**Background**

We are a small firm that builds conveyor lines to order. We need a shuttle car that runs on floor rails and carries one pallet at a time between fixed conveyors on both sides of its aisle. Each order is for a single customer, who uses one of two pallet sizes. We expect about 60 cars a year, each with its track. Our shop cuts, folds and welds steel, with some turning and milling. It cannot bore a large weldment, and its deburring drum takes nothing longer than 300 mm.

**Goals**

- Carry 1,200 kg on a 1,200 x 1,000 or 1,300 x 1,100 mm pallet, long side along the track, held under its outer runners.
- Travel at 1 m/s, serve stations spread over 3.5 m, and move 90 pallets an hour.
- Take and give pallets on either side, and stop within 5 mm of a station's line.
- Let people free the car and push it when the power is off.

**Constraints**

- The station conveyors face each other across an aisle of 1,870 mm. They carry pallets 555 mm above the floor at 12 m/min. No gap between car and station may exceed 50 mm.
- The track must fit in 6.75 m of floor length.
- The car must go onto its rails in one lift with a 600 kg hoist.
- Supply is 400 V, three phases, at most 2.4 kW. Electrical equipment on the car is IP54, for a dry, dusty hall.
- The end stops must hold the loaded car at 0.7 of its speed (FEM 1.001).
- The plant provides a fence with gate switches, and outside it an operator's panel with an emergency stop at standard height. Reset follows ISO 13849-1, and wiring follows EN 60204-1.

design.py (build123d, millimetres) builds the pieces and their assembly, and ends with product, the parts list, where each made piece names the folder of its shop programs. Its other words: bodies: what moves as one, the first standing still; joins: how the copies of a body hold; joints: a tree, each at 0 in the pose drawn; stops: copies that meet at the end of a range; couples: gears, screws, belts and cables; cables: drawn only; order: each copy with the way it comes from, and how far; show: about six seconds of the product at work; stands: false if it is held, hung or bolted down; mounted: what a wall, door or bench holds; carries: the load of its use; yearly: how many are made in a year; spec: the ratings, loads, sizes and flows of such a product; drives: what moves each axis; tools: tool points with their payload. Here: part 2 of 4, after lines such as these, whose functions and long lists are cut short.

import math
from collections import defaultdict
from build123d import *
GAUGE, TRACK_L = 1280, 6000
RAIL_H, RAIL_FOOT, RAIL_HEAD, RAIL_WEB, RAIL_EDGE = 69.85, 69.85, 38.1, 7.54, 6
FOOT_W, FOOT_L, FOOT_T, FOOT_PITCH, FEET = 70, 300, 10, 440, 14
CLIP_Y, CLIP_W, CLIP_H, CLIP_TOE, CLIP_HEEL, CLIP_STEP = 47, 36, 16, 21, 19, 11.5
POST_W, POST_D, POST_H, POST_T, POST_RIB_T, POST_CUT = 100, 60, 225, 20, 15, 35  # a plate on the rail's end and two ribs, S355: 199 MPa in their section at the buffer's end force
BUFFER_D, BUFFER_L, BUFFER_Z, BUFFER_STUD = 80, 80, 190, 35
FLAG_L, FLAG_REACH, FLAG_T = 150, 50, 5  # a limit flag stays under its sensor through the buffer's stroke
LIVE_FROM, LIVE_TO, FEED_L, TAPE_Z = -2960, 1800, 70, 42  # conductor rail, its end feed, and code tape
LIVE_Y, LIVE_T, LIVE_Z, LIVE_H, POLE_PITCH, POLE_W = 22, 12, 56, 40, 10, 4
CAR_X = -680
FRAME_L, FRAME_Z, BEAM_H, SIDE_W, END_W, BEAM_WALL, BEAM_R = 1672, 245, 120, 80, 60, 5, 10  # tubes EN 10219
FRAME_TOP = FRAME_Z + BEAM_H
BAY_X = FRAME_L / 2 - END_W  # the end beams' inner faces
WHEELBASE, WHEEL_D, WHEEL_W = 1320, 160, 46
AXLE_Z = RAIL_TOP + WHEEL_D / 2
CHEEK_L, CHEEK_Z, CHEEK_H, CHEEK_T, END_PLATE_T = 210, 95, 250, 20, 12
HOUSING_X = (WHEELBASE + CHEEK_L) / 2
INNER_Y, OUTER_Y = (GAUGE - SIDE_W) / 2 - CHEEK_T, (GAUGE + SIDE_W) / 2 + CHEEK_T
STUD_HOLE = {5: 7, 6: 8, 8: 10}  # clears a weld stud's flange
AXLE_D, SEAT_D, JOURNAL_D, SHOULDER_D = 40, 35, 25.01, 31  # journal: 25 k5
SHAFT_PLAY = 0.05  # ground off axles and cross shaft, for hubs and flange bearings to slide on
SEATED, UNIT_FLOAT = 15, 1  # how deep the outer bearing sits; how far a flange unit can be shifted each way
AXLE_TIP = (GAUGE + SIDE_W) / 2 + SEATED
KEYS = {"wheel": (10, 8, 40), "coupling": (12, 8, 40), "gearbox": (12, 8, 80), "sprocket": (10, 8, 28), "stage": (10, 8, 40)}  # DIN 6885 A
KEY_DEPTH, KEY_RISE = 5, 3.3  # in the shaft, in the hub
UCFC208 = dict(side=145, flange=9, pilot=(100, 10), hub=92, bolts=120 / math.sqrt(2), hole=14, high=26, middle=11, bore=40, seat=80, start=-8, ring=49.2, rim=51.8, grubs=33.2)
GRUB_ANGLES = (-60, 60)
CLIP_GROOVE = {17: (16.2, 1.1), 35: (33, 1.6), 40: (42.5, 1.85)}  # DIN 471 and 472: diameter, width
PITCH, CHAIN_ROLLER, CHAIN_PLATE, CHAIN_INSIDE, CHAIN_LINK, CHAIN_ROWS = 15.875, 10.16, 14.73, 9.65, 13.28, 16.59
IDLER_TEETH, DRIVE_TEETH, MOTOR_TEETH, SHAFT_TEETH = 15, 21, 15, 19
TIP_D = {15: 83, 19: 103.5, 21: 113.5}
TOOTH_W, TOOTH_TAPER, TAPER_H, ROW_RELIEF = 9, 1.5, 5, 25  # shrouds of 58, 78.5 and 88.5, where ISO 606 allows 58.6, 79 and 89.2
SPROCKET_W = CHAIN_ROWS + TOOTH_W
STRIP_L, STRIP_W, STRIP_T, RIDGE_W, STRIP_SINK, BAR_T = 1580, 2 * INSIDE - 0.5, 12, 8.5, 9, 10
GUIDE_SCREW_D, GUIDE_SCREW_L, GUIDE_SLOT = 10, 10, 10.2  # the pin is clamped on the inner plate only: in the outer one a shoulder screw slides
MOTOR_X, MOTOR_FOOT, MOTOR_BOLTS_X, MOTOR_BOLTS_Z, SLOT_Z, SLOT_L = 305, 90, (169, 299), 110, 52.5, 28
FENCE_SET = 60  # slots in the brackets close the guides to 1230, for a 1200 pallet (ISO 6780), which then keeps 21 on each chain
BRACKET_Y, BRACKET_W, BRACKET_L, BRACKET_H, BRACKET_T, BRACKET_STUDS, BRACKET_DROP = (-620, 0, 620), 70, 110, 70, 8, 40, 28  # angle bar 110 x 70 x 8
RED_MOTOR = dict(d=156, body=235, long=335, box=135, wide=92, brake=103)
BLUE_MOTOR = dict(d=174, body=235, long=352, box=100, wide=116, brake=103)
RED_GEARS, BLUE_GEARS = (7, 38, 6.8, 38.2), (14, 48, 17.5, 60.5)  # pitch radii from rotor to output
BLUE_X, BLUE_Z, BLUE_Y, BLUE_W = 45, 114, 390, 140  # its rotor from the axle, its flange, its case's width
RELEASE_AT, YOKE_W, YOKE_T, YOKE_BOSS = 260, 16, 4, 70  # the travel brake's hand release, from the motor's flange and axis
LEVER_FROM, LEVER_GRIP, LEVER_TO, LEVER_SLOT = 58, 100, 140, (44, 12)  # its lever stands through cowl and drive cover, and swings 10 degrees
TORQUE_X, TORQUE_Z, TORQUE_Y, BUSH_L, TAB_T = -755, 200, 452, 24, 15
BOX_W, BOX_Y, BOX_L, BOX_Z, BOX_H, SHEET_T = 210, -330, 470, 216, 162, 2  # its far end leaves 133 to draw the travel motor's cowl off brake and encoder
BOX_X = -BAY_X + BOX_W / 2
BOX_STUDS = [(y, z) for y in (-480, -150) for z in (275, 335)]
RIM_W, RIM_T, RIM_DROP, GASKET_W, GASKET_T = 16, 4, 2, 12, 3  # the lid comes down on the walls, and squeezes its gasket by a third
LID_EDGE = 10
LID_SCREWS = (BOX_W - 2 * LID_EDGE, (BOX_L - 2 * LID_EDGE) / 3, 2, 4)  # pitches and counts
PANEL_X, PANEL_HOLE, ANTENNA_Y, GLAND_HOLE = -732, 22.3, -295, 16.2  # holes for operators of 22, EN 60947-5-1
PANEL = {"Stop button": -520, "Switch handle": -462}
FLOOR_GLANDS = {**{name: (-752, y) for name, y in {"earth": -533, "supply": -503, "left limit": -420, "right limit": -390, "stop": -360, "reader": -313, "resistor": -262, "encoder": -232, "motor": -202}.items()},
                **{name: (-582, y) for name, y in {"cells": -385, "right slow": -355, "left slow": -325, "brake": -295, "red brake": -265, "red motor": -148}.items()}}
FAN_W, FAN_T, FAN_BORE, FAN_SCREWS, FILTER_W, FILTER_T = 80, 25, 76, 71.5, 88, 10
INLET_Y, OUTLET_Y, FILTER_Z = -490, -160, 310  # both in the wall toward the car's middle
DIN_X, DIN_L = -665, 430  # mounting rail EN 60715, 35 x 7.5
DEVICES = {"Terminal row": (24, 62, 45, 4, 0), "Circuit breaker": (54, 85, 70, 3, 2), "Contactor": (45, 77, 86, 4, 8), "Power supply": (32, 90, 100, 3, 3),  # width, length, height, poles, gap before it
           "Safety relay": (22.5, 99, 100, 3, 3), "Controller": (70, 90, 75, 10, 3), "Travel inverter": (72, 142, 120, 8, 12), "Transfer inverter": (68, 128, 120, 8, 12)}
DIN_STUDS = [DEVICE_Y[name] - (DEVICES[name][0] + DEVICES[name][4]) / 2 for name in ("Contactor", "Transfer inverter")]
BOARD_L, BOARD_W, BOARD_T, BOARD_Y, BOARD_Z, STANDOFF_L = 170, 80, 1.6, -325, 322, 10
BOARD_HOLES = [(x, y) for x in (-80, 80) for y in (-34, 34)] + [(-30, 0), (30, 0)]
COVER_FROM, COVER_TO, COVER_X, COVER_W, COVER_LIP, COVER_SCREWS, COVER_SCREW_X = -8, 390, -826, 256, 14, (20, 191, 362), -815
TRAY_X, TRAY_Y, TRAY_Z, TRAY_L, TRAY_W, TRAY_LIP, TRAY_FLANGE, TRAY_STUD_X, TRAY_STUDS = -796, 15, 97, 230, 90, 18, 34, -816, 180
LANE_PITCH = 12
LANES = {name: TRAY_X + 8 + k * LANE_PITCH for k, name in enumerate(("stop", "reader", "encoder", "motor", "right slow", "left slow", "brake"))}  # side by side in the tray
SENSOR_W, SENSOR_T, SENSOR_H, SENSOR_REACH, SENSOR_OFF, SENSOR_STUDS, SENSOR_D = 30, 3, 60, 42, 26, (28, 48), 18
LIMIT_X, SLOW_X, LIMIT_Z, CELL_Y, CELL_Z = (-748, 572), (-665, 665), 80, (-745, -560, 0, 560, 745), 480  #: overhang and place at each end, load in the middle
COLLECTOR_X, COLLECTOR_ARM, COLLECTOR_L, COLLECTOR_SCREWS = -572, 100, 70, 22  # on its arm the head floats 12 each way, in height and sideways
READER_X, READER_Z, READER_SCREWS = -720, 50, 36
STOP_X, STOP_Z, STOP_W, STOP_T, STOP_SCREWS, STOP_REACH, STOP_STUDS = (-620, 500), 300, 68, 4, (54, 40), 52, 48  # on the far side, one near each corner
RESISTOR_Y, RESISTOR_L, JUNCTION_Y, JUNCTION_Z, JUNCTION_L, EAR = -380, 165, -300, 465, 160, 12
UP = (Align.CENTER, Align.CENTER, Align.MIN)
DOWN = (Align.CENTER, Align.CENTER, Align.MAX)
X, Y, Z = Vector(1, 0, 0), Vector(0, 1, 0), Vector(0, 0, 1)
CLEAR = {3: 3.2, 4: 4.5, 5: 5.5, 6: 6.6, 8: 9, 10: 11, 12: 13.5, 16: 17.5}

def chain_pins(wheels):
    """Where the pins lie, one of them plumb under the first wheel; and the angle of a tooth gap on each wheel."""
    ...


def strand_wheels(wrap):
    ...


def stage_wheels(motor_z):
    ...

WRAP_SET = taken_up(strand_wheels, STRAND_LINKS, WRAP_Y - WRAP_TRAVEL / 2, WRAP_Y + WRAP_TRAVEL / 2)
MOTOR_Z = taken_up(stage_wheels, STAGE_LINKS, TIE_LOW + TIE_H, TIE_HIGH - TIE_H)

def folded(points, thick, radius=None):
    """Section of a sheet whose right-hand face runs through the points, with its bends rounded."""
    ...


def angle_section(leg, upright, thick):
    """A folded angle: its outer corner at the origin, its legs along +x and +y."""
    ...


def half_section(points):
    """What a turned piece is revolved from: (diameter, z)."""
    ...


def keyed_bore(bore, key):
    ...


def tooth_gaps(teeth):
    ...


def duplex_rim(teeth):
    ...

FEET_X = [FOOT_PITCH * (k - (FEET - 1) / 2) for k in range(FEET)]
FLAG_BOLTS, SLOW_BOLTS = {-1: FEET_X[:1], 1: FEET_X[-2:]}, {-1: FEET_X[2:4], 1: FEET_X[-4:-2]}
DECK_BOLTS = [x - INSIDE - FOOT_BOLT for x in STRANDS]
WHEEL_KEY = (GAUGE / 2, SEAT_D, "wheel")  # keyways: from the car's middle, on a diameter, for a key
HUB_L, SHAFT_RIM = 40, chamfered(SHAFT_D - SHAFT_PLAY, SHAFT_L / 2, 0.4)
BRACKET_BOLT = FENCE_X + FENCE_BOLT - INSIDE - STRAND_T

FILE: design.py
def make_guide_bracket():
    with BuildPart() as bracket:
        with BuildSketch(Plane.YZ):
            Polygon((0, 0), (BRACKET_H, 0), (BRACKET_H, BRACKET_T), (BRACKET_T, BRACKET_T), (BRACKET_T, BRACKET_L), (0, BRACKET_L), align=None)
        extrude(amount=BRACKET_W / 2, both=True)
        with Locations((0, BRACKET_DROP)), GridLocations(BRACKET_STUDS, 0, 2, 1):
            Hole(STUD_HOLE[8] / 2)
        with BuildSketch(Plane.XZ), Locations((0, BRACKET_BOLT - FENCE_SET / 2)):
            SlotCenterToCenter(FENCE_SET, CLEAR[8], rotation=90)
        extrude(amount=-BRACKET_T, mode=Mode.SUBTRACT)
    return bracket.part


def make_chain(wheels):
    """A closed duplex roller chain with straight plates, its width along z."""
    outer = (CHAIN_ROWS + CHAIN_LINK) / 2 + 0.05
    with BuildPart() as inner_link:
        for z in (-CHAIN_ROWS / 2, CHAIN_ROWS / 2):
            with BuildSketch(Plane.XY.offset(z - CHAIN_LINK / 2), Plane.XY.offset(z + CHAIN_INSIDE / 2)):
                SlotCenterToCenter(PITCH, CHAIN_PLATE)
            extrude(amount=(CHAIN_LINK - CHAIN_INSIDE) / 2)
            with Locations((-PITCH / 2, 0, z), (PITCH / 2, 0, z)):
                Cylinder(CHAIN_ROLLER / 2, CHAIN_INSIDE)
    with BuildPart() as outer_link:
        with BuildSketch(Plane.XY.offset(outer), Plane.XY.offset(-outer - 1.6), Plane.XY.offset(-0.8)):
            SlotCenterToCenter(PITCH, CHAIN_PLATE)
        extrude(amount=1.6)
        with Locations((-PITCH / 2, 0), (PITCH / 2, 0)):
            Cylinder(5.08 / 2, 2 * outer + 6.2)
    pins = chain_pins(wheels)[0]
    places = [Location((a + b) / 2, (0, 0, math.degrees(math.atan2(b.Y - a.Y, b.X - a.X)))) for a, b in zip(pins, pins[1:] + pins[:1])]
    return Part(Compound([solid.moved(place) for k, place in enumerate(places) for solid in (inner_link, outer_link)[k % 2].solids()]).wrapped)


def make_conveyor_chain():
    return make_chain(strand_wheels(WRAP_SET))


def make_motor_chain():
    return make_chain(stage_wheels(MOTOR_Z))


HUB_D, HUB_SCREW = {teeth: TIP_D[teeth] - ROW_RELIEF for teeth in (MOTOR_TEETH, SHAFT_TEETH)}, HUB_L / 2


def make_hub_sprocket(teeth, bore, key):
    low, high, hub = -SPROCKET_W / 2, HUB_L - SPROCKET_W / 2, HUB_D[teeth]
    with BuildPart() as sprocket:
        revolve(half_section([(0, low), *duplex_rim(teeth), (hub, -low), (hub, high), (0, high)]), Axis.Z)
        extrude(tooth_gaps(teeth), amount=SPROCKET_W / 2, both=True, mode=Mode.SUBTRACT)
        extrude(keyed_bore(bore, key), amount=HUB_L, both=True, mode=Mode.SUBTRACT)
        with Locations(Plane((hub / 2, 0, HUB_SCREW), Y, X)):
            Hole(6 / 2, hub / 2)
    return sprocket.part


# ================================================================ brackets and control box
def make_sensor_bracket():
    with BuildPart() as bracket:
        with BuildSketch(Plane.YZ):
            add(angle_section(SENSOR_H, SENSOR_REACH, SENSOR_T))
        extrude(amount=SENSOR_W / 2, both=True)
        with Locations(*[(0, y) for y in SENSOR_STUDS]):
            Hole(STUD_HOLE[6] / 2)
        with Locations(Plane.XZ), Locations((0, SENSOR_OFF)):
            Hole(SENSOR_D / 2 + 0.25)
    return bracket.part


CHEEK_STUDS = [LIMIT_Z + y for y in SENSOR_STUDS]
READER_STUDS = (120, 170)


def make_collector_bracket():
    low, top = LIVE_Z - 18, CHEEK_STUDS[1] + 14
    with BuildPart() as bracket:
        with BuildSketch():
            with Locations((0, low)):
                RectangleRounded(SENSOR_W, top - low, 4, align=(Align.CENTER, Align.MIN))
            with Locations(*[(0, z) for z in CHEEK_STUDS]):
                Circle(STUD_HOLE[6] / 2, mode=Mode.SUBTRACT)
            with Locations((0, LIVE_Z)), GridLocations(0, COLLECTOR_SCREWS, 1, 2):
                Circle(CLEAR[4] / 2, mode=Mode.SUBTRACT)
        extrude(amount=SENSOR_T)
    return bracket.part


def make_reader_bracket():
    with BuildPart() as bracket:
        with BuildSketch():
            with Locations((0, READER_Z - 13)):
                RectangleRounded(50, READER_STUDS[1] + 15 - (READER_Z - 13), 4, align=(Align.CENTER, Align.MIN))
            with Locations((0, READER_Z)):
                RectangleRounded(38, 14, 3, mode=Mode.SUBTRACT)
            with Locations(*[(0, z) for z in READER_STUDS]):
                Circle(STUD_HOLE[6] / 2, mode=Mode.SUBTRACT)
            with Locations((0, READER_Z + 24)), GridLocations(READER_SCREWS, 0, 2, 1):
                Circle(CLEAR[4] / 2, mode=Mode.SUBTRACT)
        extrude(amount=SENSOR_T)
    return bracket.part


def make_stop_blank():
    """About the stop box."""
    with BuildPart() as blank:
        with BuildSketch(), Locations((STOP_W / 2, 0)):
            RectangleRounded(STOP_W / 2 + STOP_REACH + 12, STOP_W + 4, 4, align=(Align.MAX, Align.CENTER))
        extrude(amount=STOP_T)
        with Locations((-STOP_REACH, 0)), GridLocations(0, STOP_STUDS, 1, 2):
            Hole(STUD_HOLE[6] / 2)
    return blank.part


def make_stop_bracket():
    with BuildPart() as bracket:
        add(make_stop_blank())
        with Locations(Plane.YX), GridLocations(*STOP_SCREWS[::-1], 2, 2):  # the box's screws are sunk in its back
            CounterSinkHole(CLEAR[4] / 2, STRIP_SINK / 2, counter_sink_angle=90)
    return bracket.part


CLINCH_HOLE = 5.4  # M4


def make_box_shell():
    half = BOX_W / 2
    on_wall = lambda y, z: (y - BOX_Y, z - BOX_Z)
    with BuildPart() as shell:
        with BuildSketch(Plane.XZ):
            add(folded([(-half, BOX_H), (-half, 0), (half, 0), (half, BOX_H)], SHEET_T))
        extrude(amount=BOX_L / 2, both=True)
        with Locations(*[(x - BOX_X, y - BOX_Y) for x, y in FLOOR_GLANDS.values()]):
            Hole(GLAND_HOLE / 2)
        with BuildSketch(Plane.YZ):
            with Locations(*[on_wall(y, z) for y, z in BOX_STUDS]):
                Circle(STUD_HOLE[8] / 2)
        extrude(amount=-half, mode=Mode.SUBTRACT)
        with BuildSketch(Plane.YZ):
            with Locations(*[on_wall(BOARD_Y + x, BOARD_Z + y) for x, y in BOARD_HOLES]):
                Circle(4.2 / 2)  # clinch stand-offs
            for y, screw in ((INLET_Y, CLEAR[4]), (OUTLET_Y, CLINCH_HOLE)):
                with Locations(on_wall(y, FILTER_Z)):
                    Circle(FAN_BORE / 2)
                    with GridLocations(FAN_SCREWS, FAN_SCREWS, 2, 2):
                        Circle(screw / 2)
        extrude(amount=half, mode=Mode.SUBTRACT)
    return shell.part


def make_box_end():
    """Its top edge at y = 0."""
    with BuildPart() as end:
        with BuildSketch() as outline:
            Rectangle(BOX_W - 2 * SHEET_T, BOX_H - SHEET_T, align=(Align.CENTER, Align.MIN))
            fillet(outline.vertices().group_by(Axis.Y)[-1], SHEET_T)
        extrude(amount=SHEET_T)
    return end.part


def make_box_rim():
    with BuildPart() as rim:
        with BuildSketch():
            Rectangle(BOX_W - 2 * SHEET_T, BOX_L - 2 * SHEET_T)
            RectangleRounded(BOX_W - 2 * (SHEET_T + RIM_W), BOX_L - 2 * (SHEET_T + RIM_W), 3, mode=Mode.SUBTRACT)
        extrude(amount=RIM_T)
        with GridLocations(*LID_SCREWS):
            Hole(5 / 2)  # M5
    return rim.part


def make_lid_gasket():
    wide, long = BOX_W - 2 * LID_EDGE, BOX_L - 2 * LID_EDGE
    with BuildPart() as gasket:
        with BuildSketch():
            Rectangle(wide + GASKET_W, long + GASKET_W)
            Rectangle(wide - GASKET_W, long - GASKET_W, mode=Mode.SUBTRACT)
        extrude(amount=GASKET_T)
        with GridLocations(*LID_SCREWS):
            Hole(CLEAR[5] / 2)
    return gasket.part


def make_box_lid():
    with BuildPart() as lid:
        with BuildSketch():
            RectangleRounded(BOX_W, BOX_L, 2)
        extrude(amount=SHEET_T)
        with GridLocations(*LID_SCREWS):
            Hole(CLEAR[5] / 2)
        with Locations(*[(PANEL_X - BOX_X, y - BOX_Y) for y in PANEL.values()]):
            Hole(PANEL_HOLE / 2)
        with Locations((PANEL_X - BOX_X, ANTENNA_Y - BOX_Y)):
            Hole(GLAND_HOLE / 2)
    return lid.part


def make_drive_cover():
    with BuildPart() as cover:
        with BuildSketch(Plane.XZ.offset(-COVER_FROM)):
            add(folded([(0, 0), (COVER_W, 0), (COVER_W, COVER_LIP)], SHEET_T))
        extrude(amount=COVER_FROM - COVER_TO)
        with Locations(*[(COVER_SCREW_X - COVER_X, y) for y in COVER_SCREWS]):
            Hole(CLEAR[5] / 2)
        with BuildSketch(), Locations((BLUE_X - WHEELBASE / 2 - COVER_X, BLUE_Y - RELEASE_AT)):
            SlotOverall(LEVER_SLOT[0], LEVER_SLOT[1] + 4, rotation=90)
        extrude(amount=SHEET_T, mode=Mode.SUBTRACT)
    return cover.part


def make_cable_tray():
    top = FRAME_Z - TRAY_Z - SHEET_T
    with BuildPart() as tray:
        with BuildSketch(Plane.XZ):
            add(folded([(-TRAY_FLANGE, top), (0, top), (0, 0), (TRAY_W, 0), (TRAY_W, TRAY_LIP)], SHEET_T))
        extrude(amount=TRAY_L / 2, both=True)
        with Locations((TRAY_STUD_X - TRAY_X, 0)), GridLocations(0, TRAY_STUDS, 1, 2):
            Hole(STUD_HOLE[6] / 2)
        with BuildSketch(), Locations((TRAY_W / 2, 0)), GridLocations(LANE_PITCH, TRAY_STUDS, len(LANES) - 1, 2):  # for cable ties, which are not drawn
            SlotOverall(10, 4, rotation=90)
        extrude(amount=SHEET_T, mode=Mode.SUBTRACT)
    return tray.part


def make_interface_board():
    with BuildPart() as board:
        with BuildSketch():
            Rectangle(BOARD_L, BOARD_W)
            with Locations(*BOARD_HOLES):
                Circle(CLEAR[3] / 2, mode=Mode.SUBTRACT)
        extrude(amount=BOARD_T)
    return board.part


# ================================================================ gear motors, bought complete: z runs from the gearbox's flange to the fan, the terminal box is at +y
ROTOR_SHAFT, SHIELD, BRAKE_L, TERMINAL_BOX, TERMINAL_H = 20, 12, 45, 116, 50


def make_motor_housing(motor, glands):
    d, body, box = motor["d"], motor["body"], motor["box"]
    with BuildPart() as housing:
        revolve(half_section([(0, 0), (d, 0), (d, SHIELD), (d - 24, SHIELD), (d - 24, body - 20), (d - 4, body - 20), (d - 4, body), (0, body)]), Axis.Z)
        with BuildSketch(Plane.XY.offset(SHIELD)), PolarLocations(d / 2 - 8, 24):
            Rectangle(14, 3)
        extrude(amount=body - SHIELD - 20)
        with Locations((0, d / 2 - 20, box)):
            Box(60, 25, 60, align=(Align.CENTER, Align.MIN, Align.MIN))
        with BuildSketch(Plane((0, d / 2 + 2, box + TERMINAL_BOX / 2), X, Y)):
            RectangleRounded(motor["wide"], TERMINAL_BOX, 10)
        extrude(amount=TERMINAL_H - 8)
        for place, gland in glands:
            with Locations(place):
                Cylinder(gland / 2, 20, align=UP)
        revolve(half_section([(0, 0), (ROTOR_SHAFT + 0.1, 0), (ROTOR_SHAFT + 0.1, SHIELD), (d - 34, SHIELD), (d - 34, body - SHIELD), (ROTOR_SHAFT + 0.1, body - SHIELD), (ROTOR_SHAFT + 0.1, body), (0, body)]), Axis.Z, mode=Mode.SUBTRACT)
    return housing.part


def make_terminal_lid(motor):
    with BuildPart() as lid:
        with BuildSketch(Plane((0, motor["d"] / 2 + TERMINAL_H - 6, motor["box"] + TERMINAL_BOX / 2), X, Y)) as outline:
            RectangleRounded(motor["wide"], TERMINAL_BOX, 10)
        extrude(amount=8)
        fillet(lid.edges().group_by(Axis.Y)[-1], 4)
        with Locations(outline.workplanes[0]), GridLocations(motor["wide"] - 22, TERMINAL_BOX - 22, 2, 2):
            Cylinder(4, 10, align=UP)
    return lid.part


def make_stator(motor):
    outside, bore, front, back = motor["d"] - 34, motor["d"] / 2, SHIELD + 45, motor["body"] - SHIELD - 45
    with BuildPart() as stator:
        revolve(half_section([(bore, front), (bore + 8, front - 32), (outside - 12, front - 32), (outside - 12, front), (outside, front), (outside, back), (outside - 12, back), (outside - 12, back + 32), (bore + 8, back + 32), (bore, back)]), Axis.Z)
    return stator.part


def make_rotor(motor, pinion, encoder):
    core, front, back, body, disc = motor["d"] / 2 - 0.8, SHIELD + 45, motor["body"] - SHIELD - 45, motor["body"], motor["brake"] - 26
    fan, tip = body + BRAKE_L + 8, motor["long"] - 12 if encoder else body + BRAKE_L + 38
    with BuildPart() as rotor:
        revolve(half_section([(0, -45), (2 * pinion - 0.5, -45), (2 * pinion - 0.5, -20), (12, -20), (12, -2), (ROTOR_SHAFT, -2), (ROTOR_SHAFT, SHIELD + 0.1), (28, SHIELD + 0.1), (28, front), (core, front), (core, back), (28, back),
                              (28, body - SHIELD - 0.1), (ROTOR_SHAFT, body - SHIELD - 0.1), (ROTOR_SHAFT, body + 0.1), (disc, body + 0.1), (disc, body + 8), (ROTOR_SHAFT, body + 8),
                              (ROTOR_SHAFT, fan), (motor["d"] - 24, fan), (motor["d"] - 24, fan + 3), (30, fan + 3), (30, fan + 26), (10, fan + 26), (10, tip), (0, tip)]), Axis.Z)
        with BuildSketch(Plane.XY.offset(fan + 3)), PolarLocations(motor["d"] / 4 + 2, 7):
            Rectangle(motor["d"] / 2 - 30, 2)
        extrude(amount=22)
    return rotor.part


def make_brake(motor):
    d, body = motor["brake"], motor["body"]
    with BuildPart() as brake:
        revolve(half_section([(34, body + 8.2), (d, body + 8.2), (d, body + 14), (d - 4, body + 14), (d - 4, body + 15), (d, body + 15), (d, body + BRAKE_L), (34, body + BRAKE_L)]), Axis.Z)
        with Locations((0, 0, body)), PolarLocations(d / 2 - 6.5, 3):
            Cylinder(4.5, BRAKE_L + 5, align=UP)
    return brake.part


def make_release_yoke():
    """It rocks on two pins in the brake's sides, and draws the armature off the disc."""
    inside = BLUE_MOTOR["brake"] / 2 + 1
    with BuildPart() as yoke:
        with BuildSketch(Plane.XY.offset(RELEASE_AT)):
            Circle(inside + YOKE_T)
            Circle(inside, mode=Mode.SUBTRACT)
            split(bisect_by=Plane.YZ.offset(-YOKE_W / 2))
        extrude(amount=YOKE_W / 2, both=True)
        with Locations(*[Plane((0, side * (inside - 1), RELEASE_AT), X, Y * side) for side in (-1, 1)]):
            Cylinder(4, YOKE_T + 3, align=UP)
        with Locations(Plane((YOKE_BOSS, 0, RELEASE_AT), Y, X)):
            Cylinder(YOKE_W / 2 - 1, YOKE_BOSS - inside - 1, align=DOWN)
            Hole(8 / 2, YOKE_BOSS - LEVER_FROM + 2)  # M8
    return yoke.part


def make_release_lever():
    """From the motor's axis."""
    with BuildPart() as lever:
        revolve(half_section([(0, LEVER_FROM), (7, LEVER_FROM), (8, LEVER_FROM + 0.5), (8, YOKE_BOSS), (10, YOKE_BOSS), (10, LEVER_GRIP), (14, LEVER_GRIP), (20, LEVER_TO), (0, LEVER_TO)]), Axis.Z)
        fillet(lever.edges().sort_by(Axis.Z)[-1], 6)
    return lever.part


def make_cowl(motor, encoder):
    d, rim, end = motor["d"], motor["body"] - 15, motor["long"]
    with BuildPart() as cowl:
        with Locations((0, 0, rim)):
            Cylinder(d / 2, end - rim, align=UP)
        fillet(cowl.edges().sort_by(Axis.Z)[-1], 14)
        offset(amount=-2, openings=cowl.faces().sort_by(Axis.Z)[0])
        with BuildSketch(Plane.XY.offset(end)), PolarLocations(d / 4 + 7, 20):
            SlotOverall(d / 2 - 52, 6)
        extrude(amount=-2, mode=Mode.SUBTRACT)
        if encoder:
            with Locations(Plane((0, d / 2, end - 17), X, Y)):
                Hole(5, 6)
            with BuildSketch(Plane((d / 2, 0, RELEASE_AT), Z, X)):
                SlotOverall(*LEVER_SLOT)
            extrude(amount=-6, mode=Mode.SUBTRACT)
    return cowl.part


def make_encoder():
    with BuildPart() as encoder:
        with Locations((0, 0, BLUE_MOTOR["long"] - 2)):
            Cylinder(29, 30, align=DOWN)
            with Locations((0, 0, -8)):
                Cylinder(5.05, 30, align=DOWN, mode=Mode.SUBTRACT)
    return encoder.part


def make_countershaft(gears, second, length):
    """Its wheel meets the rotor's pinion, its pinion the output wheel at the depth named second."""
    _, wheel, pinion, _ = (2 * r - 0.5 for r in gears)
    with BuildPart() as shaft:
        revolve(half_section([(0, -4), (12, -4), (12, -22), (wheel, -22), (wheel, -43), (12, -43), (12, 2 - second), (pinion, 2 - second), (pinion, -second - 32), (12, -second - 32), (12, 4 - length), (0, 4 - length)]), Axis.Z)
    return shaft.part


RED_L, RED_W, RED_SECOND, RED_SHOULDER, RED_SHAFT = 155, 124, 60, 161, (30, 60, 8)
RED_COUNTER = (0, -RED_GEARS[0] - RED_GEARS[1])


def make_red_case():
    with BuildPart() as case:
        with BuildSketch() as outline:
            with Locations((0, 4 - MOTOR_FOOT)):
                Rectangle(RED_W, MOTOR_FOOT - 4 + RED_W / 2, align=(Align.CENTER, Align.MIN))
            fillet(outline.vertices().group_by(Axis.Y)[-1], 24)
        extrude(amount=-RED_L)
        fillet(case.edges().group_by(Axis.Z)[0].filter_by_position(Axis.Y, -60, 100), 8)
        with Locations(*[(0, -MOTOR_FOOT, x - MOTOR_X) for x in MOTOR_BOLTS_X]):
            Box(MOTOR_BOLTS_Z + 35, 22, 34, align=(Align.CENTER, Align.MIN, Align.CENTER))
        Cylinder(RED_MOTOR["d"] / 2, 12, align=DOWN)
        Cylinder(RED_MOTOR["d"] / 2 + 1, 20, align=UP, mode=Mode.SUBTRACT)
        with Locations((0, 0, -RED_L)):
            Cylinder(32, 4, align=DOWN)
        with BuildSketch():  # the first stage's housing, with its inspection cover
            RectangleRounded(RED_W, 2 * MOTOR_FOOT - 4, 14)
        extrude(amount=-RED_L / 2)
        with Locations((0, MOTOR_FOOT, -RED_L / 4)):
            Box(84, 10, 60)
        with BuildSketch(Plane((0, MOTOR_FOOT, -RED_L / 4), X, Y)), GridLocations(70, 46, 2, 2):  # the cover's screws
            add(hexagon(8))
        extrude(amount=8.5)
        with BuildSketch(Plane.XY.offset(-RED_L / 2)):  # the flange where the two housings part, and its screws
            RectangleRounded(RED_W + 8, 2 * MOTOR_FOOT - 2, 18)
        extrude(amount=10)
        with BuildSketch(Plane.XY.offset(-RED_L / 2)), Locations((0, MOTOR_FOOT - 14)), GridLocations(RED_W - 28, 0, 2, 1):
            add(hexagon(13))
        extrude(amount=-5.3)
        with Locations(Plane((-RED_W / 2, 0, -RED_L * 3 / 4), Z, -X)), GridLocations(0, 48, 1, 2):  # ribs
            Box(RED_L / 2 - 16, 5, 8)
        with BuildSketch(Plane((-RED_W / 2, MOTOR_FOOT / 2, -RED_L / 4), Z, -X)):  # breather
            add(hexagon(14))
        extrude(amount=9)
        with BuildSketch(Plane.XY.offset(-12)), Locations((0, RED_COUNTER[1] / 2)):
            SlotCenterToCenter(-RED_COUNTER[1], 79, rotation=90)
        extrude(amount=-100, mode=Mode.SUBTRACT)
        Cylinder(ROTOR_SHAFT / 2 + 0.5, 12, align=DOWN, mode=Mode.SUBTRACT)
        with Locations((0, 0, -100)):
            Cylinder(17.55, 100, align=DOWN, mode=Mode.SUBTRACT)
        with Locations((*RED_COUNTER, -3.9)):
            Cylinder(6.05, 122.2, align=DOWN, mode=Mode.SUBTRACT)
        with Locations(Plane.XZ.offset(MOTOR_FOOT)), Locations(*RED_FOOT_HOLES):
            Hole(10 / 2, 20)
    return case.part


RED_FOOT_HOLES = [(side * MOTOR_BOLTS_Z / 2, x - MOTOR_X) for x in MOTOR_BOLTS_X for side in (-1, 1)]


def make_red_output():
    (d, long, key), wheel = RED_SHAFT, 2 * RED_GEARS[3] - 0.5
    with BuildPart() as shaft:
        revolve(half_section([(0, -RED_SECOND), (wheel, -RED_SECOND), (wheel, -RED_SECOND - 30), (45, -RED_SECOND - 30), (45, -111.9), (35, -111.9), (35, -RED_SHOULDER), (d, -RED_SHOULDER), (d, 1 - RED_SHOULDER - long), (d - 2, -RED_SHOULDER - long), (0, -RED_SHOULDER - long)]), Axis.Z)
        with BuildSketch(Plane((0, 0, -RED_SHOULDER - long / 2), Z, X)):
            SlotOverall(long - 10, key)
        extrude(amount=d / 2 + 3)
    return shaft.part


# The travel gearbox in its own coordinates: x points up, y to the car's left end. Its motor is turned by half a turn, so that the terminal box opens to the car's middle.
BLUE_AXLE, BLUE_SECOND, BLUE_HUB = Vector(-BLUE_Z, BLUE_X), 65, 56
BLUE_LUG = BLUE_AXLE + Vector(TORQUE_Z - AXLE_Z, -WHEELBASE / 2 - TORQUE_X)
FIRST_STAGE, SECOND_STAGE = sum(BLUE_GEARS[:2]), sum(BLUE_GEARS[2:])
BLUE_COUNTER = (BLUE_AXLE.normalized() * FIRST_STAGE).rotate(Axis.Z, math.degrees(math.acos((FIRST_STAGE**2 + BLUE_AXLE.length**2 - SECOND_STAGE**2) / (2 * FIRST_STAGE * BLUE_AXLE.length))))


def make_blue_case():
    lug_face = BLUE_Y - TORQUE_Y + 2
    with BuildPart() as case:
        with BuildSketch(), Locations(BLUE_AXLE / 2):
            SlotCenterToCenter(BLUE_AXLE.length, 144, rotation=math.degrees(math.atan2(BLUE_AXLE.Y, BLUE_AXLE.X)))
            with Locations(BLUE_COUNTER - BLUE_AXLE / 2):
                Circle(BLUE_GEARS[1] + 9)
        extrude(amount=-BLUE_W)
        Cylinder(BLUE_MOTOR["d"] / 2, 12, align=DOWN)
        with BuildSketch(Plane.XY.offset(lug_face)):
            SlotCenterPoint((BLUE_LUG + BLUE_AXLE) / 2, BLUE_LUG, 38)
            with Locations(BLUE_LUG):
                Circle(12, mode=Mode.SUBTRACT)
        extrude(amount=BUSH_L - 4)
        with BuildSketch(Plane.XY.offset(-12)):
            Circle(50)
            with Locations(BLUE_COUNTER):
                Circle(BLUE_GEARS[1] + 2)
            with Locations(BLUE_AXLE):
                Circle(BLUE_GEARS[3] + 4)
        extrude(amount=24 - BLUE_W, mode=Mode.SUBTRACT)
        Cylinder(ROTOR_SHAFT / 2 + 0.5, 12, align=DOWN, mode=Mode.SUBTRACT)
        with Locations(BLUE_AXLE):
            Hole(BLUE_HUB / 2 + 0.05)
        with Locations(BLUE_COUNTER - Z * 3.9):
            Cylinder(6.05, BLUE_W - 7.8, align=DOWN, mode=Mode.SUBTRACT)
    return case.part


def make_blue_output():
    wheel, near, far = 2 * BLUE_GEARS[3] - 0.5, -12.1, 12.1 - BLUE_W
    with BuildPart() as shaft:
        revolve(half_section([(0, 20), (BLUE_HUB, 20), (BLUE_HUB, near), (60, near), (60, -BLUE_SECOND), (wheel, -BLUE_SECOND), (wheel, -BLUE_SECOND - 30), (60, -BLUE_SECOND - 30), (60, far), (BLUE_HUB, far), (BLUE_HUB, -BLUE_W - 4), (0, -BLUE_W - 4)]), Axis.Z)
        extrude(keyed_bore(AXLE_D, KEYS["gearbox"][0]), amount=2 * BLUE_W, both=True, mode=Mode.SUBTRACT)
        with Locations(Plane((BLUE_HUB / 2, 0, 10), Y, X)):
            Hole(8 / 2, BLUE_HUB / 2)
    return shaft.part


SOCKET_Y, SOCKET_Z = RED_MOTOR["d"] / 2 + 23, {"red motor": 20, "red brake": -20}  # from the motor's axis
SOCKET_D = {"red motor": 20, "red brake": 12}  # M20 x 1 for 400 V, M12 x 1 for 24 V: neither plug fits the other's socket (EN 60204-1, 13.4.5)
RED_SOCKETS = [(Plane((-z, SOCKET_Y, RED_MOTOR["box"]), X, -Z), SOCKET_D[name]) for name, z in SOCKET_Z.items()]
BLUE_GLAND_Y, BLUE_GLAND_X = {"motor": 260, "brake": 200}, -504
BLUE_GLANDS = [(Plane((TERMINAL_BOX / 2, BLUE_GLAND_X - BLUE_X + WHEELBASE / 2, BLUE_Y - y), Y, X), 20) for y in BLUE_GLAND_Y.values()]


# ================================================================ other bought parts
def make_tube(outside, bore, length):
    with BuildPart() as tube:
        Cylinder(outside / 2, length, align=UP)
        Hole(bore / 2)
    return tube.part


def make_inner_ring(bearing):
    return make_tube(bearing[3], bearing[0], bearing[2])

def make_outer_ring(bearing):
    _, outside, wide, inner = bearing
    seal = outside - 6
    with BuildPart() as ring:
        revolve(half_section([(inner + 0.1, 0.3), (seal, 0.3), (seal, 0), (outside, 0), (outside, wide), (seal, wide), (seal, wide - 0.3), (inner + 0.1, wide - 0.3)]), Axis.Z)
    return ring.part


def make_flange_unit(unit):
    """Square, or round with a spigot."""
    flange, pilot = unit["flange"], unit["pilot"]
    with BuildPart() as housing:
        with BuildSketch():
            Circle(unit["side"] / 2) if pilot else RectangleRounded(unit["side"], unit["side"], (unit["side"] - unit["bolts"]) / 2)
        extrude(amount=flange)
        if pilot:
            Cylinder((pilot[0] - SHAFT_PLAY) / 2, pilot[1], align=DOWN)
        with Locations((0, 0, flange)):
            Cone(unit["hub"] / 2 - 0.5, 0.46 * unit["hub"], unit["high"] - flange, align=UP)
        with Locations(Plane((0, 0, (flange + unit["high"]) / 2 + 1), Y, X)):  # grease nipple
            Cylinder(3.5, unit["hub"] / 2 + 7, align=UP)
        Hole(unit["rim"] / 2 + 0.05)
        with Locations((0, 0, unit["middle"] - 10)):
            Cylinder(unit["seat"] / 2, 20, align=DOWN, mode=Mode.SUBTRACT)
        with Locations((0, 0, unit["middle"] + 10)):
            Cylinder(unit["seat"] / 2 - 2, 10, align=UP, mode=Mode.SUBTRACT)
        with GridLocations(unit["bolts"], unit["bolts"], 2, 2):
            Hole(unit["hole"] / 2)
    return housing.part


def make_flange_unit_ring(unit):
    with BuildPart() as ring:
        with Locations((0, 0, unit["start"])):
            Cylinder(unit["rim"] / 2, unit["ring"], align=UP)
        Hole(unit["bore"] / 2)
        with Locations((0, 0, unit["grubs"])), PolarLocations(unit["rim"] / 2, 2, GRUB_ANGLES[0], 4 * GRUB_ANGLES[1]):
            Cylinder(8 / 2, unit["rim"] / 2, rotation=(0, 90, 0), mode=Mode.SUBTRACT)
    return ring.part


def make_circlip(d):
    """DIN 471 on a shaft, DIN 472 in the 40 mm bore."""
    groove, slot = CLIP_GROOVE[d]
    wide = {17: 2.3, 35: 3.9, 40: -3.9}[d]
    with BuildPart() as clip:
        with BuildSketch():
            Circle(max(groove / 2, groove / 2 + wide))
            Circle(min(groove / 2, groove / 2 + wide), mode=Mode.SUBTRACT)
            Rectangle(d / 6, d, align=(Align.CENTER, Align.MAX), mode=Mode.SUBTRACT)
        extrude(amount=slot - 0.1)
    return clip.part


def make_key(wide, high, long):
    with BuildPart() as key:
        with BuildSketch():
            SlotOverall(long, wide)
        extrude(amount=high)
    return key.part


def hexagon(flats):
    with BuildSketch(mode=Mode.PRIVATE) as outline:
        RegularPolygon(flats / 2, 6, major_radius=False)
    return outline.sketch


FLANGE_HEADS = {5: (8, 5, 5, 11.8), 6: (10, 6.6, 6, 14.2), 8: (13, 8.1, 8, 18), 10: (15, 9.2, 10, 22), 12: (16, 11.5, 12, 26), 16: (24, 15, 16, 34.5)}  # flats, bolt head, nut, flange


def shank(d, length):
    return [(0, -length), (d - 1.2, -length), (d, 0.6 - length), (d, 0)]


def make_flange_bolt(d, length):
    flats, high, _, flange = FLANGE_HEADS[d]
    with BuildPart() as bolt:
        revolve(half_section([*shank(d, length), (flange, 0), (flange, 0.15 * d), (flats - 1, 0.32 * d), (0, 0.32 * d)]), Axis.Z)
        extrude(hexagon(flats), amount=high)
    return bolt.part


def make_flange_nut(d):
    flats, _, high, flange = FLANGE_HEADS[d]
    with BuildPart() as nut:
        revolve(half_section([(0, 0), (flange, 0), (flange, 0.15 * d), (flats - 1, 0.32 * d), (0, 0.32 * d)]), Axis.Z)
        extrude(hexagon(flats), amount=high)
        Hole(d / 2)
    return nut.part


def make_hex_bolt(d, length, flats, high):
    with BuildPart() as bolt:
        revolve(half_section([*shank(d, length), (0, 0)]), Axis.Z)
        extrude(hexagon(flats), amount=high)
    return bolt.part


def make_hex_nut(d, flats, high):
    with BuildPart() as nut:
        extrude(hexagon(flats), amount=high)
        Hole(d / 2)
    return nut.part


def make_socket_screw(d, length, head):
    """head: its outline from the shank to the axis, as (diameter, z)."""
    with BuildPart() as screw:
        revolve(half_section([*shank(d, length)[:-1], *head]), Axis.Z)
        extrude(Pos(0, 0, head[-1][1]) * hexagon(0.5 * d), amount=-0.4 * d, mode=Mode.SUBTRACT)
    return screw.part


def make_button_screw(d, length):
    head = {3: 5.7, 4: 7.6, 5: 9.5, 8: 14}[d]
    return make_socket_screw(d, length, [(d, 0), (head, 0), (head, 0.08 * d), (0.9 * head, 0.22 * d), (0.4 * head, 0.55 * d), (0, 0.55 * d)])


def make_set_screw(d, length):
    return make_socket_screw(d, length, [(d, 0), (0, 0)])


def make_shoulder_screw():
    """ISO 7379, about the shoulder's lower face."""
    return make_socket_screw(8, 13, [(8, 0), (GUIDE_SCREW_D, 0), (GUIDE_SCREW_D, GUIDE_SCREW_L), (16, GUIDE_SCREW_L), (16, GUIDE_SCREW_L + 7), (0, GUIDE_SCREW_L + 7)])


def make_sunk_screw(length):
    return make_socket_screw(4, length, [(4, -2.48), (8.96, 0), (0, 0)])


def make_weld_stud(d, length):
    with BuildPart() as stud:
        Cylinder(d / 2, length, align=UP)
        Cylinder(STUD_HOLE[d] / 2 - 0.3, 1, align=UP)
    return stud.part


def make_clinch_nut():
    with BuildPart() as nut:
        revolve(half_section([(4, -0.9), (CLINCH_HOLE, -0.9), (CLINCH_HOLE, 0), (7.9, 0), (7.9, 2), (4, 2)]), Axis.Z)
    return nut.part


def make_gland():
    with BuildPart() as gland:
        revolve(half_section([(0, -8), (16, -8), (16, 7), (21.2, 7), (21.2, 19), (15.2, 25), (0, 25)]), Axis.Z)
        extrude(hexagon(19), amount=3.5)
        Hole(10 / 2)
    return gland.part


PLUG_L, PLUG_GRIP = 36, 12


def make_plug(d):
    """Its coupling nut is screwed over a socket of this diameter, which ends at z = 0."""
    with BuildPart() as plug:
        revolve(half_section([(0, 0), (d, 0), (d, -PLUG_GRIP), (d + 6, -PLUG_GRIP), (d + 6, 6), (d + 1, 8), (d + 1, PLUG_L - PLUG_GRIP - 5), (d - 5, PLUG_L - PLUG_GRIP), (0, PLUG_L - PLUG_GRIP)]), Axis.Z)
    return plug.part


CLIP_BORE, CLIP_ARM = 14, 19


def make_cable_clip():
    """The screw at the origin, the cables along x."""
    with BuildPart() as clip:
        with BuildSketch(Plane.YZ):
            with Locations((CLIP_ARM, CLIP_BORE / 2 + 1.5)):
                Circle(CLIP_BORE / 2 + 1.5)
            with Locations((-8, 0)):
                Rectangle(CLIP_ARM + 8, 3, align=Align.MIN)
            with Locations((CLIP_ARM, CLIP_BORE / 2 + 1.5)):
                Circle(CLIP_BORE / 2, mode=Mode.SUBTRACT)
        extrude(amount=7.5, both=True)
        Hole(STUD_HOLE[6] / 2)
    return clip.part


SENSOR_L = 60


def make_sensor():
    """M18 barrel; its face at z = 0, its cable leaves at -z."""
    with BuildPart() as sensor:
        revolve(half_section([(0, 0), (SENSOR_D - 1, 0), (SENSOR_D, -0.5), (SENSOR_D, 6 - SENSOR_L), (10, 6 - SENSOR_L), (10, -SENSOR_L), (0, -SENSOR_L)]), Axis.Z)
    return sensor.part


# The collector is one bought unit, drawn about the middle of its base's back: the arm runs along x, and the conductor rail lies toward -z.
COLLECTOR_GAP, COLLECTOR_T, ARM_Z, ARM_D, BALL_D, BALL_CUP = 4, 14, 12, 8, 14, 20
SHOE_FACE = LIVE_Y + LIVE_T + COLLECTOR_GAP - (GAUGE / 2 - INNER_Y + SENSOR_T)
SPRING_X, SPRING_Z, SPRING_D, SPRING_L = 36, ARM_Z + ARM_D / 2 + 1, 10, 20


def ball_cup(x, mouth):
    """The hollow for one of the arm's balls, and the cone in which the arm swings."""
    with BuildPart(mode=Mode.PRIVATE) as cup, Locations(Plane((x, 0, ARM_Z), Y, X * mouth)):
        Sphere(BALL_D / 2 + 0.05)
        Cone(ARM_D / 2 + 0.5, ARM_D / 2 + 3.5, SENSOR_W / 2, align=UP)
    return cup.part


def make_collector_base():
    seat = SPRING_Z + SPRING_L
    with BuildPart() as base:
        Box(BALL_CUP + 4, COLLECTOR_SCREWS + 12, seat + 5, align=UP)
        with Locations((0, 0, seat)):  # the spring's seat
            Box(SPRING_X + SPRING_D, 2 * SPRING_D, 5, align=(Align.MIN, Align.CENTER, Align.MIN))
        add(ball_cup(0, 1), mode=Mode.SUBTRACT)
        with Locations(Plane.YX), GridLocations(COLLECTOR_SCREWS, 0, 2, 1):
            Hole(4 / 2, 10)
    return base.part


def make_collector_arm():
    with BuildPart() as arm:
        with Locations(Plane((0, 0, ARM_Z), Y, X)):
            Cylinder(ARM_D / 2, COLLECTOR_ARM, align=UP)
            with Locations((0, 0, 0), (0, 0, COLLECTOR_ARM)):
                Sphere(BALL_D / 2)
        with Locations((SPRING_X, 0, ARM_Z)):  # the spring's saddle and pin
            Cylinder(SPRING_D / 2 + 1, ARM_D + 2)
            Cylinder(SPRING_D / 2 - 1.5, ARM_D + 2, align=UP)
    return arm.part


def make_collector():
    """The head: four sprung shoes run in the conductor rail's slots, which lead it."""
    with BuildPart() as collector:
        with Locations((COLLECTOR_ARM, 0, SHOE_FACE)):
            Box(COLLECTOR_L, LIVE_H - 4, COLLECTOR_T, align=UP)
            Box(BALL_CUP, BALL_CUP, ARM_Z + BALL_CUP / 2 - SHOE_FACE, align=UP)
            with GridLocations(0, POLE_PITCH, 1, 4):
                Box(50, POLE_W - 1, COLLECTOR_GAP + 5, align=DOWN)
        add(ball_cup(COLLECTOR_ARM, -1), mode=Mode.SUBTRACT)
    return collector.part


def make_code_reader():
    """Its window at the origin, looking along -z."""
    with BuildPart() as reader:
        with BuildSketch(), Locations((0, -12)):
            RectangleRounded(48, 46, 4, align=(Align.CENTER, Align.MIN))
        extrude(amount=40)
        Box(34, 12, 2, mode=Mode.SUBTRACT)
        with Locations(Plane((0, 34, 25), X, Y)):
            Cylinder(7, 14, align=UP)
        with Locations(Plane.YX), Locations((24, 0)), GridLocations(0, READER_SCREWS, 1, 2):
            Hole(4 / 2, 10)
    return reader.part


GLAND_OUT, GLAND_Z = 16, 14


def make_stop_box():
    """With a cable entry at each end."""
    with BuildPart() as box:
        with BuildSketch():
            RectangleRounded(STOP_W, STOP_W, 6)
        extrude(amount=53)
        Cylinder(14.75, 64, align=UP)
        with Locations(Plane((0, 0, GLAND_Z), Y, X)):
            Cylinder(10, STOP_W + 2 * GLAND_OUT)
        with Locations(Plane.YX), GridLocations(*STOP_SCREWS[::-1], 2, 2):
            Hole(4 / 2, 10)
    return box.part


def make_stop_head():
    with BuildPart() as head:
        revolve(half_section([(0, 64), (22, 64), (22, 73), (40, 78), (40, 87), (32, 92), (0, 92)]), Axis.Z)
    return head.part


# Operators for a hole of 22.3, about the lid's upper face: outlines from the collar up. Each is screwed into its block under the lid.
OPERATORS = {"Stop button": [(29.5, 11), (22, 11), (22, 20), (40, 25), (40, 34), (32, 39), (0, 39)], "Switch handle": [(29.5, 8), (34, 8), (34, 14), (0, 14)]}
BLOCKS = {"Stop button": ("Stop contacts", 38, 30, 47), "Switch handle": ("Main switch", 43, 43, 47)}  # the block's name and sizes
OPERATOR_D, OPERATOR_L = 22, 14


def make_operator(name):
    with BuildPart() as operator:
        revolve(half_section([(0, -OPERATOR_L), (OPERATOR_D, -OPERATOR_L), (OPERATOR_D, 0), (29.5, 0), *OPERATORS[name]]), Axis.Z)
        if name == "Switch handle":
            with BuildSketch(Plane.XY.offset(14)):
                SlotOverall(33, 10)
            extrude(amount=14)
    return operator.part


def make_contact_block(name):
    """Its fixing collar bears on z = 0."""
    _, long, wide, deep = BLOCKS[name]
    with BuildPart() as block:
        Cylinder(29 / 2, 8, align=DOWN)
        with Locations((0, 0, -8)):
            Box(long, wide, deep - 8, align=DOWN)
        Hole(OPERATOR_D / 2, OPERATOR_L)
    return block.part


ANTENNA_STUD = 10


def make_antenna():
    with BuildPart() as antenna:
        Cylinder(25, 16, align=UP)
        fillet(antenna.edges().sort_by(Axis.Z)[-1], 8)
        Cylinder(16 / 2, ANTENNA_STUD, align=DOWN)
    return antenna.part


MAT_T = 7


def make_filter_guard():
    """Its back on z = 0; the slots run along x."""
    with BuildPart() as guard:
        with BuildSketch():
            RectangleRounded(FILTER_W, FILTER_W, 4)
        extrude(amount=FILTER_T)
        Cylinder(FAN_BORE / 2 + 3, MAT_T, align=UP, mode=Mode.SUBTRACT)
        with BuildSketch():
            for y in (8.5 * k for k in range(-4, 5)):
                with Locations((0, y)):
                    SlotOverall(round(math.sqrt(FAN_BORE**2 - 4 * y**2)), 6)
        extrude(amount=FILTER_T, mode=Mode.SUBTRACT)
        with GridLocations(FAN_SCREWS, FAN_SCREWS, 2, 2):
            Hole(CLEAR[4] / 2)
    return guard.part


def make_filter_mat():
    with BuildPart() as mat:
        Cylinder(FAN_BORE / 2 + 3, MAT_T, align=UP)
    return mat.part


def make_fan_frame():
    """Its inlet on z = 0."""
    with BuildPart() as frame:
        with BuildSketch():
            RectangleRounded(FAN_W, FAN_W, 4)
            Circle(FAN_BORE / 2, mode=Mode.SUBTRACT)
        extrude(amount=FAN_T)
        with BuildSketch(Plane.XY.offset(FAN_T)):
            Circle(17.5)
            with PolarLocations(0, 2, 0, 180):
                Rectangle(FAN_BORE + 2, 4)
        extrude(amount=-3)
        with Locations(Plane.YX), GridLocations(FAN_SCREWS, FAN_SCREWS, 2, 2):
            Hole(4 / 2, 10)
    return frame.part


def make_fan_rotor():
    with BuildPart() as rotor:
        with Locations((0, 0, FAN_T / 2 - 1)):
            Cylinder(17.5, FAN_T - 4.1)
            with PolarLocations(FAN_BORE / 4 + 6, 7):
                Box(FAN_BORE / 2 - 18, 22, 1.2, rotation=(40, 0, 0))
    return rotor.part


def make_eared_box(length, wide, high, ports=()):
    """A housing with a fixing ear at each end; ports: sockets on its -y side."""
    with BuildPart() as box:
        with BuildSketch():
            RectangleRounded(length, wide, 3)
        extrude(amount=high)
        with BuildSketch():
            RectangleRounded(length + 4 * EAR, 22, 4)
        extrude(amount=3)
        with GridLocations(length + 2 * EAR, 0, 2, 1):
            Hole(STUD_HOLE[6] / 2)
        for x in ports:
            with Locations(Plane((x, -wide / 2, SENSOR_OFF), X, -Y)):
                Cylinder(7, 6, align=UP)
    return box.part


JUNCTION_PORTS = [25 * (k - 2.5) for k in range(6)]
CELL_LEADS = [(1, -4.5), (0, 0), (5, 4.5), (4, 0), (3, -4.5)]  # each photocell's port, and its lead's height in the clips
DIN_HALF = [(0, 0), (13.5, 0), (13.5, 6.5), (17.5, 6.5), (17.5, 7.5), (12.5, 7.5), (12.5, 1), (0, 1)]
DIN_H, SHOULDER_H, SHOULDER_W = 7.5, 40, 16


def make_mounting_rail():
    with BuildPart() as rail:
        with BuildSketch(Plane.XZ):
            Polygon(*DIN_HALF, align=None)
            mirror(about=Plane.YZ)
        extrude(amount=DIN_L / 2, both=True)
        with Locations(*[(0, y - BOX_Y) for y in DIN_STUDS]):
            Hole(STUD_HOLE[5] / 2)
    return rail.part


def make_device(name):
    """A unit for the mounting rail: claws below, a row of screw terminals on each shoulder."""
    wide, long, high, poles, _ = DEVICES[name]
    with BuildPart() as device:
        with BuildSketch(Plane.XZ):
            Polygon((0, 0), (17.5, 0), (17.5, -1), (16.7, -1), (17.5, -4), (long / 2, -4), (long / 2, SHOULDER_H), (long / 2 - SHOULDER_W, SHOULDER_H), (long / 2 - SHOULDER_W, high), (0, high), align=None)
            mirror(about=Plane.YZ)
        extrude(amount=wide / 2, both=True)
        with Locations((0, 0, SHOULDER_H)), GridLocations(long - SHOULDER_W, wide / poles, 2, poles):
            Hole(2, 4)
    return device.part


# ================================================================ where each copy goes, and in which order
# Welds: MAG fillets on frame, strands, side guides, guide angles and posts, of 8 round each rail's end; TIG on the control box and the tension forks; studs by capacitor discharge.
PLACES, BODIES, JOINS, JOINTS, COUPLES = defaultdict(list), defaultdict(list, track=[], car=[]), [], [], []


def car(x=0, y=0, z=0):
    return Vector(CAR_X + x, y, z)


def put(piece, point, way=Z, across=None, body="car"):
    """A copy with its z along way and its x along across; gives the copy's name."""
    PLACES[piece].append(Location(Plane(origin=Vector(point), x_dir=across, z_dir=way)))
    BODIES[body].append(name := f"{piece}-{len(PLACES[piece])}")
    return name


def step(names, way=None, travel=40, **more):
    names = [names] if isinstance(names, str) else list(names)
    return {"put": names, **({"from": tuple(way), "travel": travel} if way else {}), **more}


def group(name, steps, way=None, travel=40, **more):
    return [{"group": name, "steps": steps}, step("@" + name, way, travel, **more)]


def fit(piece, points, way, travel=40, across=None, body="car"):
    """Copies that all come in along their own axis, as one step."""
    return step([put(piece, point, way, across, body) for point in points], way, travel)


def join(how, base, *names):
    JOINS.extend([base, name, how] for name in names)
    return names[0] if len(names) == 1 else list(names)


def hinge(name, point, axis, on="car"):
    JOINTS.append({"name": name, "type": "hinge", "on": on, "moves": name, "at": tuple(point), "axis": tuple(axis)})
    return name


def studs(size, base, points, way, body="car"):
    """Weld studs on a piece; gives their step."""
    names = [put("Stud " + size, point, way, body=body) for point in points]
    join("weld", base, *names)
    return step(names, way, 20)


def nuts(d, points, way, through, body="car"):
    return fit(f"Nut M{d}", [point + way * through for point in points], way, 25, body=body)


LUG_D, LUG_T, WASHER_T = 16, 1.2, 0.7


def earthed(stud, way, body="car"):
    """An earth wire's lug on its own stud, which is masked from the paint."""
    return [fit("Earth lug", [stud], way, 20, body=body), fit("Toothed washer", [stud + way * LUG_T], way, 20, body=body), nuts(6, [stud], way, LUG_T + WASHER_T, body)]


def cable_clips(points, way, across):
    return [fit("Cable clip", points, way, across=across), nuts(6, points, way, 3)]


def key_name(use):
    return "Key {}x{}x{}".format(*KEYS[use])


def turned(angle):
    """A direction in the chains' plane."""
    return Vector(0, math.cos(angle), math.sin(angle))


RAIL_EARTH = Vector(LIVE_TO + FEED_L + 60, (RAIL_WEB - GAUGE) / 2, TAPE_Z)


def lay_track():
    rails, on_track = (-GAUGE / 2, GAUGE / 2), dict(body="track")
    steps = [fit("Rail foot", [(x, y, 0) for y in rails for x in FEET_X], Z, across=X, **on_track)]
    for y in rails:
        rail = put("Rail", (0, y, FOOT_T), Z, X, **on_track)
        bench = [step(rail), studs("M6x12", rail, [RAIL_EARTH], Y, **on_track)] if y < 0 else [step(rail)]
        for end in (-1, 1):
            face = Vector(end * TRACK_L / 2, y, FOOT_T)
            post = put("Buffer post", face, X * end, Y * end, **on_track)
            ribs = [put("Post rib", face + X * end * POST_T + Y * (side * (POST_W - POST_RIB_T) + end * POST_RIB_T) / 2, -Y * end, X * end, **on_track) for side in (-1, 1)]
            bench += [step(join("weld", rail, post), X * end), step(join("weld", post, *ribs), X * end)]
        steps += group(rail, bench, Z, 100)
    clips = [(Vector(x, y + side * CLIP_Y, FOOT_T), side) for y in rails for x in FEET_X for side in (-1, 1)]
    flags = [("Left flag", FLAG_BOLTS[-1], rails[0]), ("Right flag", FLAG_BOLTS[1], rails[0]), *[("Slow flag", bolts, rails[1]) for bolts in SLOW_BOLTS.values()]]
    flagged = [Vector(x, y + CLIP_Y, FOOT_T) for _, bolts, y in flags for x in bolts]
    steps += [step([put("Rail clip", point, Z, X * side, **on_track) for point, side in clips], Z, 80),
              *[fit(name, [(bolts[0], y + CLIP_Y, FOOT_T + CLIP_H)], Z, 80, X, **on_track) for name, bolts, y in flags],
              fit("Flag screw", [point + Z * (CLIP_H + FLAG_T) for point in flagged], Z, 80, **on_track),
              fit("Bolt M8x25", [point + Z * CLIP_H for point, _ in clips if point not in flagged], Z, 80, **on_track)]
    tape = join("glue", "Rail-2", put("Code tape", (LIVE_FROM, rails[1] + RAIL_WEB / 2, TAPE_Z), Z, X, **on_track))
    hangers = [put("Conductor hanger", (x + FOOT_PITCH / 2, rails[0], 0), Z, X, **on_track) for x in FEET_X if x + FOOT_PITCH / 2 < LIVE_TO]
    live, cap = (put(name, (LIVE_FROM, rails[0] + LIVE_Y, LIVE_Z), Z, X, **on_track) for name in ("Conductor rail", "Conductor cap"))
    bars = [put("Conductor bar", (LIVE_FROM, rails[0] + LIVE_Y + LIVE_T - 7, LIVE_Z + POLE_PITCH * (k - 1.5)), Z, X, **on_track) for k in range(4)]
    join("clamp", "Rail-1", *hangers)
    join("snap", live, *hangers)
    steps += [step(tape, Y, 20), step(hangers, Y, 30), step([live, cap, *bars], Y, 30), *earthed(RAIL_EARTH, Y, **on_track)]
    for y in rails:
        for end in (-1, 1):
            pad = Vector(end * TRACK_L / 2, y, BUFFER_Z)
            steps += [fit("Buffer", [pad], -X * end, **on_track), fit("Nut M16", [pad + X * end * POST_T], X * end, 60, **on_track)]
    return steps


# Weld studs on the frame
BAY_MIDDLE = -BAY_X - END_W / 2
BOX_POINTS = [car(-BAY_X, y, z) for y, z in BOX_STUDS]
NEAR_CLIPS = [car(x, SIDE_W / 2 - GAUGE / 2, 335) for x in (-420, 0, 420)]
FAR_CLIPS = [car(x, (GAUGE + SIDE_W) / 2, STOP_Z + CLIP_ARM) for x in (-360, 0, 320)]
UNDER_CLIP, FRAME_EARTH = car(-BAY_X - 40, 520, FRAME_Z), car(BAY_MIDDLE, FLOOR_GLANDS["earth"][1], FRAME_Z)
RESISTOR_STUDS = [car(BAY_MIDDLE, RESISTOR_Y + end * (RESISTOR_L / 2 + EAR), FRAME_Z) for end in (-1, 1)]
STOP_SEATS = [car(x, y, STOP_Z) for x, y in zip(STOP_X, (OUTER_Y, (GAUGE + SIDE_W) / 2))]  # on a housing, and on the beam
STOP_POINTS = [[seat + Vector(-STOP_REACH, 0, end * STOP_STUDS / 2) for end in (-1, 1)] for seat in STOP_SEATS]
TRAY_POINTS = [car(TRAY_STUD_X, TRAY_Y + end * TRAY_STUDS / 2, FRAME_Z) for end in (-1, 1)]
READER_POINTS = [car(READER_X, OUTER_Y, z) for z in READER_STUDS]


def cheek_studs(y, *places):
    return [car(x, y, z) for x in places for z in CHEEK_STUDS]


def claw_face(end, side):
    """Which end of a wheel housing carries the claw; the far ones have guide rollers at the other."""
    return -end if side > 0 else -1


def weld_frame():
    middle = FRAME_Z + BEAM_H / 2
    sides = {side: put("Side beam", car(0, side * GAUGE / 2, middle), Z, X) for side in (-1, 1)}
    ends = {end: put(name, car(-end * BAY_MIDDLE, 0, middle), Z, Y) for end, name in ((-1, "Bay beam"), (1, "End beam"))}
    steps, inner, outer = [step(sides[-1]), step(ends.values(), Y), step(sides[1], Y)], {}, {}
    for side, beam in sides.items():
        y = side * GAUGE / 2
        join("weld", beam, *ends.values())
        for end in (-1, 1):
            x = end * WHEELBASE / 2
            inner[end, side] = put("Inner cheek", car(x, side * INNER_Y, AXLE_Z), Y * side, -X * side)
            outer[end, side] = put("Outer cheek", car(x, side * OUTER_Y, AXLE_Z), -Y * side, X * side)
            plates = [put("Guide end plate" if side > 0 or face == claw_face(end, side) else "End plate", car(x + face * CHEEK_L / 2, y, CHEEK_Z), -X * face, -Y * face) for face in (-end, end)]
            strike = put("Strike pad", car(end * HOUSING_X, y, BUFFER_Z), X * end, Y)
            cap = put("Beam cap", car(end * FRAME_L / 2, y, middle), X * end, Y)
            join("weld", beam, inner[end, side], outer[end, side], cap)
            join("weld", inner[end, side], *plates)
            join("weld", outer[end, side], *plates)
            steps += [step(inner[end, side], -Y * side), step(outer[end, side], Y * side), step(plates[0], -Z, 160),
                      *group(strike, [step(plates[1]), step(join("weld", plates[1], strike), X * end)], -Z, 160), step(cap, X * end)]
        steps.append(step(join("weld", beam, *[put("Deck pad", car(x, y, FRAME_TOP), Z, X) for x in DECK_BOLTS]), Z))
    return steps + [step(join("weld", ends[-1], put("Torque tab", car(TORQUE_X, TORQUE_Y + TAB_T, TORQUE_Z), -Y, X)), X),
                    studs("M8x16", ends[-1], BOX_POINTS, X), studs("M6x12", ends[-1], [*RESISTOR_STUDS, *TRAY_POINTS, UNDER_CLIP, FRAME_EARTH], -Z),
                    studs("M6x12", sides[-1], NEAR_CLIPS, Y), studs("M6x12", sides[1], FAR_CLIPS + STOP_POINTS[1], Y),
                    studs("M6x12", outer[-1, 1], READER_POINTS + STOP_POINTS[0] + cheek_studs(OUTER_Y, SLOW_X[0]), Y), studs("M6x12", outer[1, 1], cheek_studs(OUTER_Y, SLOW_X[1]), Y),
                    studs("M6x12", inner[-1, -1], cheek_studs(-INNER_Y, LIMIT_X[0], COLLECTOR_X), Y), studs("M6x12", inner[1, -1], cheek_studs(-INNER_Y, LIMIT_X[1]), Y)]


def bearing(name, point, way, inner, outer):
    return [put(name + " inner ring", point, way, body=inner), put(name + " outer ring", point, way, body=outer)]


def flange_unit(name, point, way, body):
    return [put(name + " housing", point, way, -Z), put(name + " ring", point, way, -Z, body)]


def grub_screws(unit, shaft, point, way, body):
    """They lock a flange unit's ring to its shaft."""
    outward = [(-Z).rotate(Axis((0, 0, 0), way), angle) for angle in GRUB_ANGLES]
    return [fit("Set screw M8x8", [point + way * unit["grubs"] + out * (shaft / 2 + 8)], out, 20, body=body) for out in outward]


def square(point, pitch, across):
    return [point + across * (a * pitch / 2) + Z * (b * pitch / 2) for a in (-1, 1) for b in (-1, 1)]


def axle_key(end, side, keyway, body):
    y, d, use = keyway
    return put(key_name(use), car(end * WHEELBASE / 2, side * y, AXLE_Z - d / 2 + KEY_DEPTH), -Z, Y, body)


def wheel_set(end, side, piece, body, keyways=(), **more):
    """Built on the bench, raised into its housing, and pushed outward into the blind seat. The flange unit's bolts are tightened last:
    on the drive axle once the coupling is closed and the axle propped straight, on an idler once its wheel stands square to the frame."""
    out, along = Y * side, lambda y: car(end * WHEELBASE / 2, side * y, AXLE_Z)
    axle, wheel = put(piece, along(AXLE_TIP), out, -Z, body), put("Wheel", along(GAUGE / 2), out, -Z, body)
    clip = put("Circlip 35", along((GAUGE + WHEEL_W) / 2), out, body=body)
    rings, unit = bearing("Wheel bearing", along(AXLE_TIP), -out, body, "car"), flange_unit("Wheel unit", along(INNER_Y), -out, body)
    join("snap", axle, clip)
    join("press", axle, wheel, rings[0])
    bench = [step(axle), step(unit, out, 200), step([axle_key(end, side, keyway, body) for keyway in (WHEEL_KEY, *keyways)], -Z, 20), step(wheel, out, 90), step(clip, out, 50), step(rings, out, 30)]
    inward = -out * (SEATED + 0.8)
    bolts = [put("Bolt M12x25", point, -out) for point in square(along(INNER_Y - UCFC208["flange"]), UCFC208["bolts"], X)]
    return [*group(wheel, bench, path=[tuple(inward), (0, 0, -200)], **more), step(bolts, path=[tuple(-out * 60), (0, 0, -200)]), *grub_screws(UCFC208, AXLE_D - SHAFT_PLAY, along(INNER_Y), -out, body)], wheel
